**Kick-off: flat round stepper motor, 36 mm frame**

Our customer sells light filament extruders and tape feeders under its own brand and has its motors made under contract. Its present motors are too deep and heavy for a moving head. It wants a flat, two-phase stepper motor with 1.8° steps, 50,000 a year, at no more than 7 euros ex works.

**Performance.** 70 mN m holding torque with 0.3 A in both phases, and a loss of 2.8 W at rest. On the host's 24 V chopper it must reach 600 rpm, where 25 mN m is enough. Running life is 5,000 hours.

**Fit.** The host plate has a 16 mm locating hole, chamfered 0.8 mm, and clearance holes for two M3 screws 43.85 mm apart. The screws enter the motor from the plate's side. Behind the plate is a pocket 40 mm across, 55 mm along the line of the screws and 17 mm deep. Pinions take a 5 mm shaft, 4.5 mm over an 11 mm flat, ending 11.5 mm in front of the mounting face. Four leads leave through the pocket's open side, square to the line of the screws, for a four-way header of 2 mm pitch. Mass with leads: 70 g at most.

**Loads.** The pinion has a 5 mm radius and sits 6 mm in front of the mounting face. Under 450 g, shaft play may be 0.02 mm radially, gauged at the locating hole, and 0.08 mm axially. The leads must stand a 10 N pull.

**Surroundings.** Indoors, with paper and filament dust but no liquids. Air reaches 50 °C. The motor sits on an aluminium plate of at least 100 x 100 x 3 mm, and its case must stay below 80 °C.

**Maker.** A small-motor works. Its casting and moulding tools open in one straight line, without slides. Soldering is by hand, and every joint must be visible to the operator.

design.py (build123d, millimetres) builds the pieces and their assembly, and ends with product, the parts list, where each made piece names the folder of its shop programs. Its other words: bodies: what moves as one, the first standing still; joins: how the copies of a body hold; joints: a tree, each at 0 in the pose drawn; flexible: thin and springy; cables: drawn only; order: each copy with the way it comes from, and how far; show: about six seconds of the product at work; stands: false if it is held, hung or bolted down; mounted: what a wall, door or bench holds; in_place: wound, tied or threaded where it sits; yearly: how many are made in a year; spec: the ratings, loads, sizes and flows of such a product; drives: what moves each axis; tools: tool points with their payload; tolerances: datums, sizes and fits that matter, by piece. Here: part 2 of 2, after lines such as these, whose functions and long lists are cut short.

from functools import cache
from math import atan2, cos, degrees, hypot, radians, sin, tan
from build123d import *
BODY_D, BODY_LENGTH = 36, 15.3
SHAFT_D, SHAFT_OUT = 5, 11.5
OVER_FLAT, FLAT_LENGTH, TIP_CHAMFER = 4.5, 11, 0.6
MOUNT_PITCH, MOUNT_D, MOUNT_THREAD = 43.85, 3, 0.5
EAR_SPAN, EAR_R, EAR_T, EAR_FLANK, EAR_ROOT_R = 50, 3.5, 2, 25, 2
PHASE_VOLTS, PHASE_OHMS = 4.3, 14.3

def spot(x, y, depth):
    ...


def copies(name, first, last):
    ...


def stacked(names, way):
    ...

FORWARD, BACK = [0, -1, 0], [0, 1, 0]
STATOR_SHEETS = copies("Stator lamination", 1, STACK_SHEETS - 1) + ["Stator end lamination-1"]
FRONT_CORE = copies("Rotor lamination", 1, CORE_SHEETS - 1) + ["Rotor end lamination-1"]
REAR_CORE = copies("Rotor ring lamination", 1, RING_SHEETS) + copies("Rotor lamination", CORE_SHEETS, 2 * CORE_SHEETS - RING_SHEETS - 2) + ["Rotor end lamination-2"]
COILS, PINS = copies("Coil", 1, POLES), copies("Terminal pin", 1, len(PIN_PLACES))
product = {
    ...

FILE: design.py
    "order": [
        # The built stack is ground outside and in the bore in one holding, and blackened
        {"group": "stack", "steps": stacked(STATOR_SHEETS, BACK)},
        {"group": "stator", "steps": [
            {"put": ["@stack"]},
            {"put": ["Front insulator-1"], "from": FORWARD, "travel": 10},
            {"put": ["Rear insulator-1"], "from": BACK, "travel": 10},
            {"put": PINS, "from": BACK, "travel": 5},
            {"put": COILS, "in_place": "wound"},
            {"put": copies("Screw sleeve", 1, 2), "from": BACK, "travel": 14},
            {"put": ["Connection board-1"], "from": BACK, "travel": 5},
            {"put": ["Lead clip-1"], "from": BACK, "travel": 5}]},
        {"group": "front core", "steps": stacked(FRONT_CORE, BACK)},
        {"group": "rear core", "steps": stacked(REAR_CORE, FORWARD)},
        {"group": "rotor", "steps": [
            {"put": ["Shaft-1"]},
            {"put": ["@front core"], "from": FORWARD, "travel": 22},
            {"put": ["Magnet-1"], "from": BACK, "travel": 12},
            {"put": ["@rear core"], "from": BACK, "travel": 12},
            # Once the glue has cured, the teeth of both cores are ground in one pass, with the shaft running on its journals
            {"put": ["Bearing inner ring-2", "Bearing outer ring-2"], "from": BACK, "travel": 8},
            {"put": ["Bearing inner ring-1", "Bearing outer ring-1"], "from": FORWARD, "travel": 18}]},
        {"put": ["Rear cap-1"]},
        {"put": ["Insulating film-1"], "from": FORWARD, "travel": 8},
        # The shim is picked from the gauged stack, both caps' depths and the span over the bearings, less the 0.06 by which the caps dish as the motor is closed
        {"put": ["Shim-1"], "from": FORWARD, "travel": 8},
        {"put": ["Wave washer-1"], "from": FORWARD, "travel": 8},
        # The rotor, not yet magnetic, stands in its pocket and shuts the washer in before the stator goes over it
        {"put": ["@rotor"], "from": FORWARD, "travel": 8},
        {"put": ["@stator"], "from": FORWARD, "travel": 30},
        # Front bearings are sorted at 9.996 and front caps' pockets at 10.005; large goes with large, to lessen the radial play
        {"put": ["Front cap-1"], "from": FORWARD, "travel": 20},
        {"put": copies("Tie screw", 1, 2), "from": FORWARD, "travel": 20},
        # The closed motor is magnetised along its axis
        {"put": ["Plug-1"], "from": [0, 0, 1], "travel": 8},
    ],
    "show": [*[{"move": {"shaft": angle}, "seconds": 0.5} for angle in (45, 90, 135, 180)],
             {"move": {"shaft": -90}, "seconds": 1.2}, {"move": {"shaft": 720}, "seconds": 2.8, "steady": True}],
    "stands": False,
    "mounted": ["Front cap-1"],
    "spec": {"grams": 60, "volts": PHASE_VOLTS, "watts": 2.6, "size": [EAR_SPAN, SHAFT_OUT + BODY_LENGTH, None], "mates": [["Front cap-1", f"holes {MOUNT_PITCH}"]],
             "loads": [{"on": "Shaft-1", "newtons": 14, "way": [0, 0, -1], "at": spot(0, 0, FLAT_LENGTH / 2 - SHAFT_OUT)}, {"joint": "shaft", "newton_metres": 0.07}]},
}
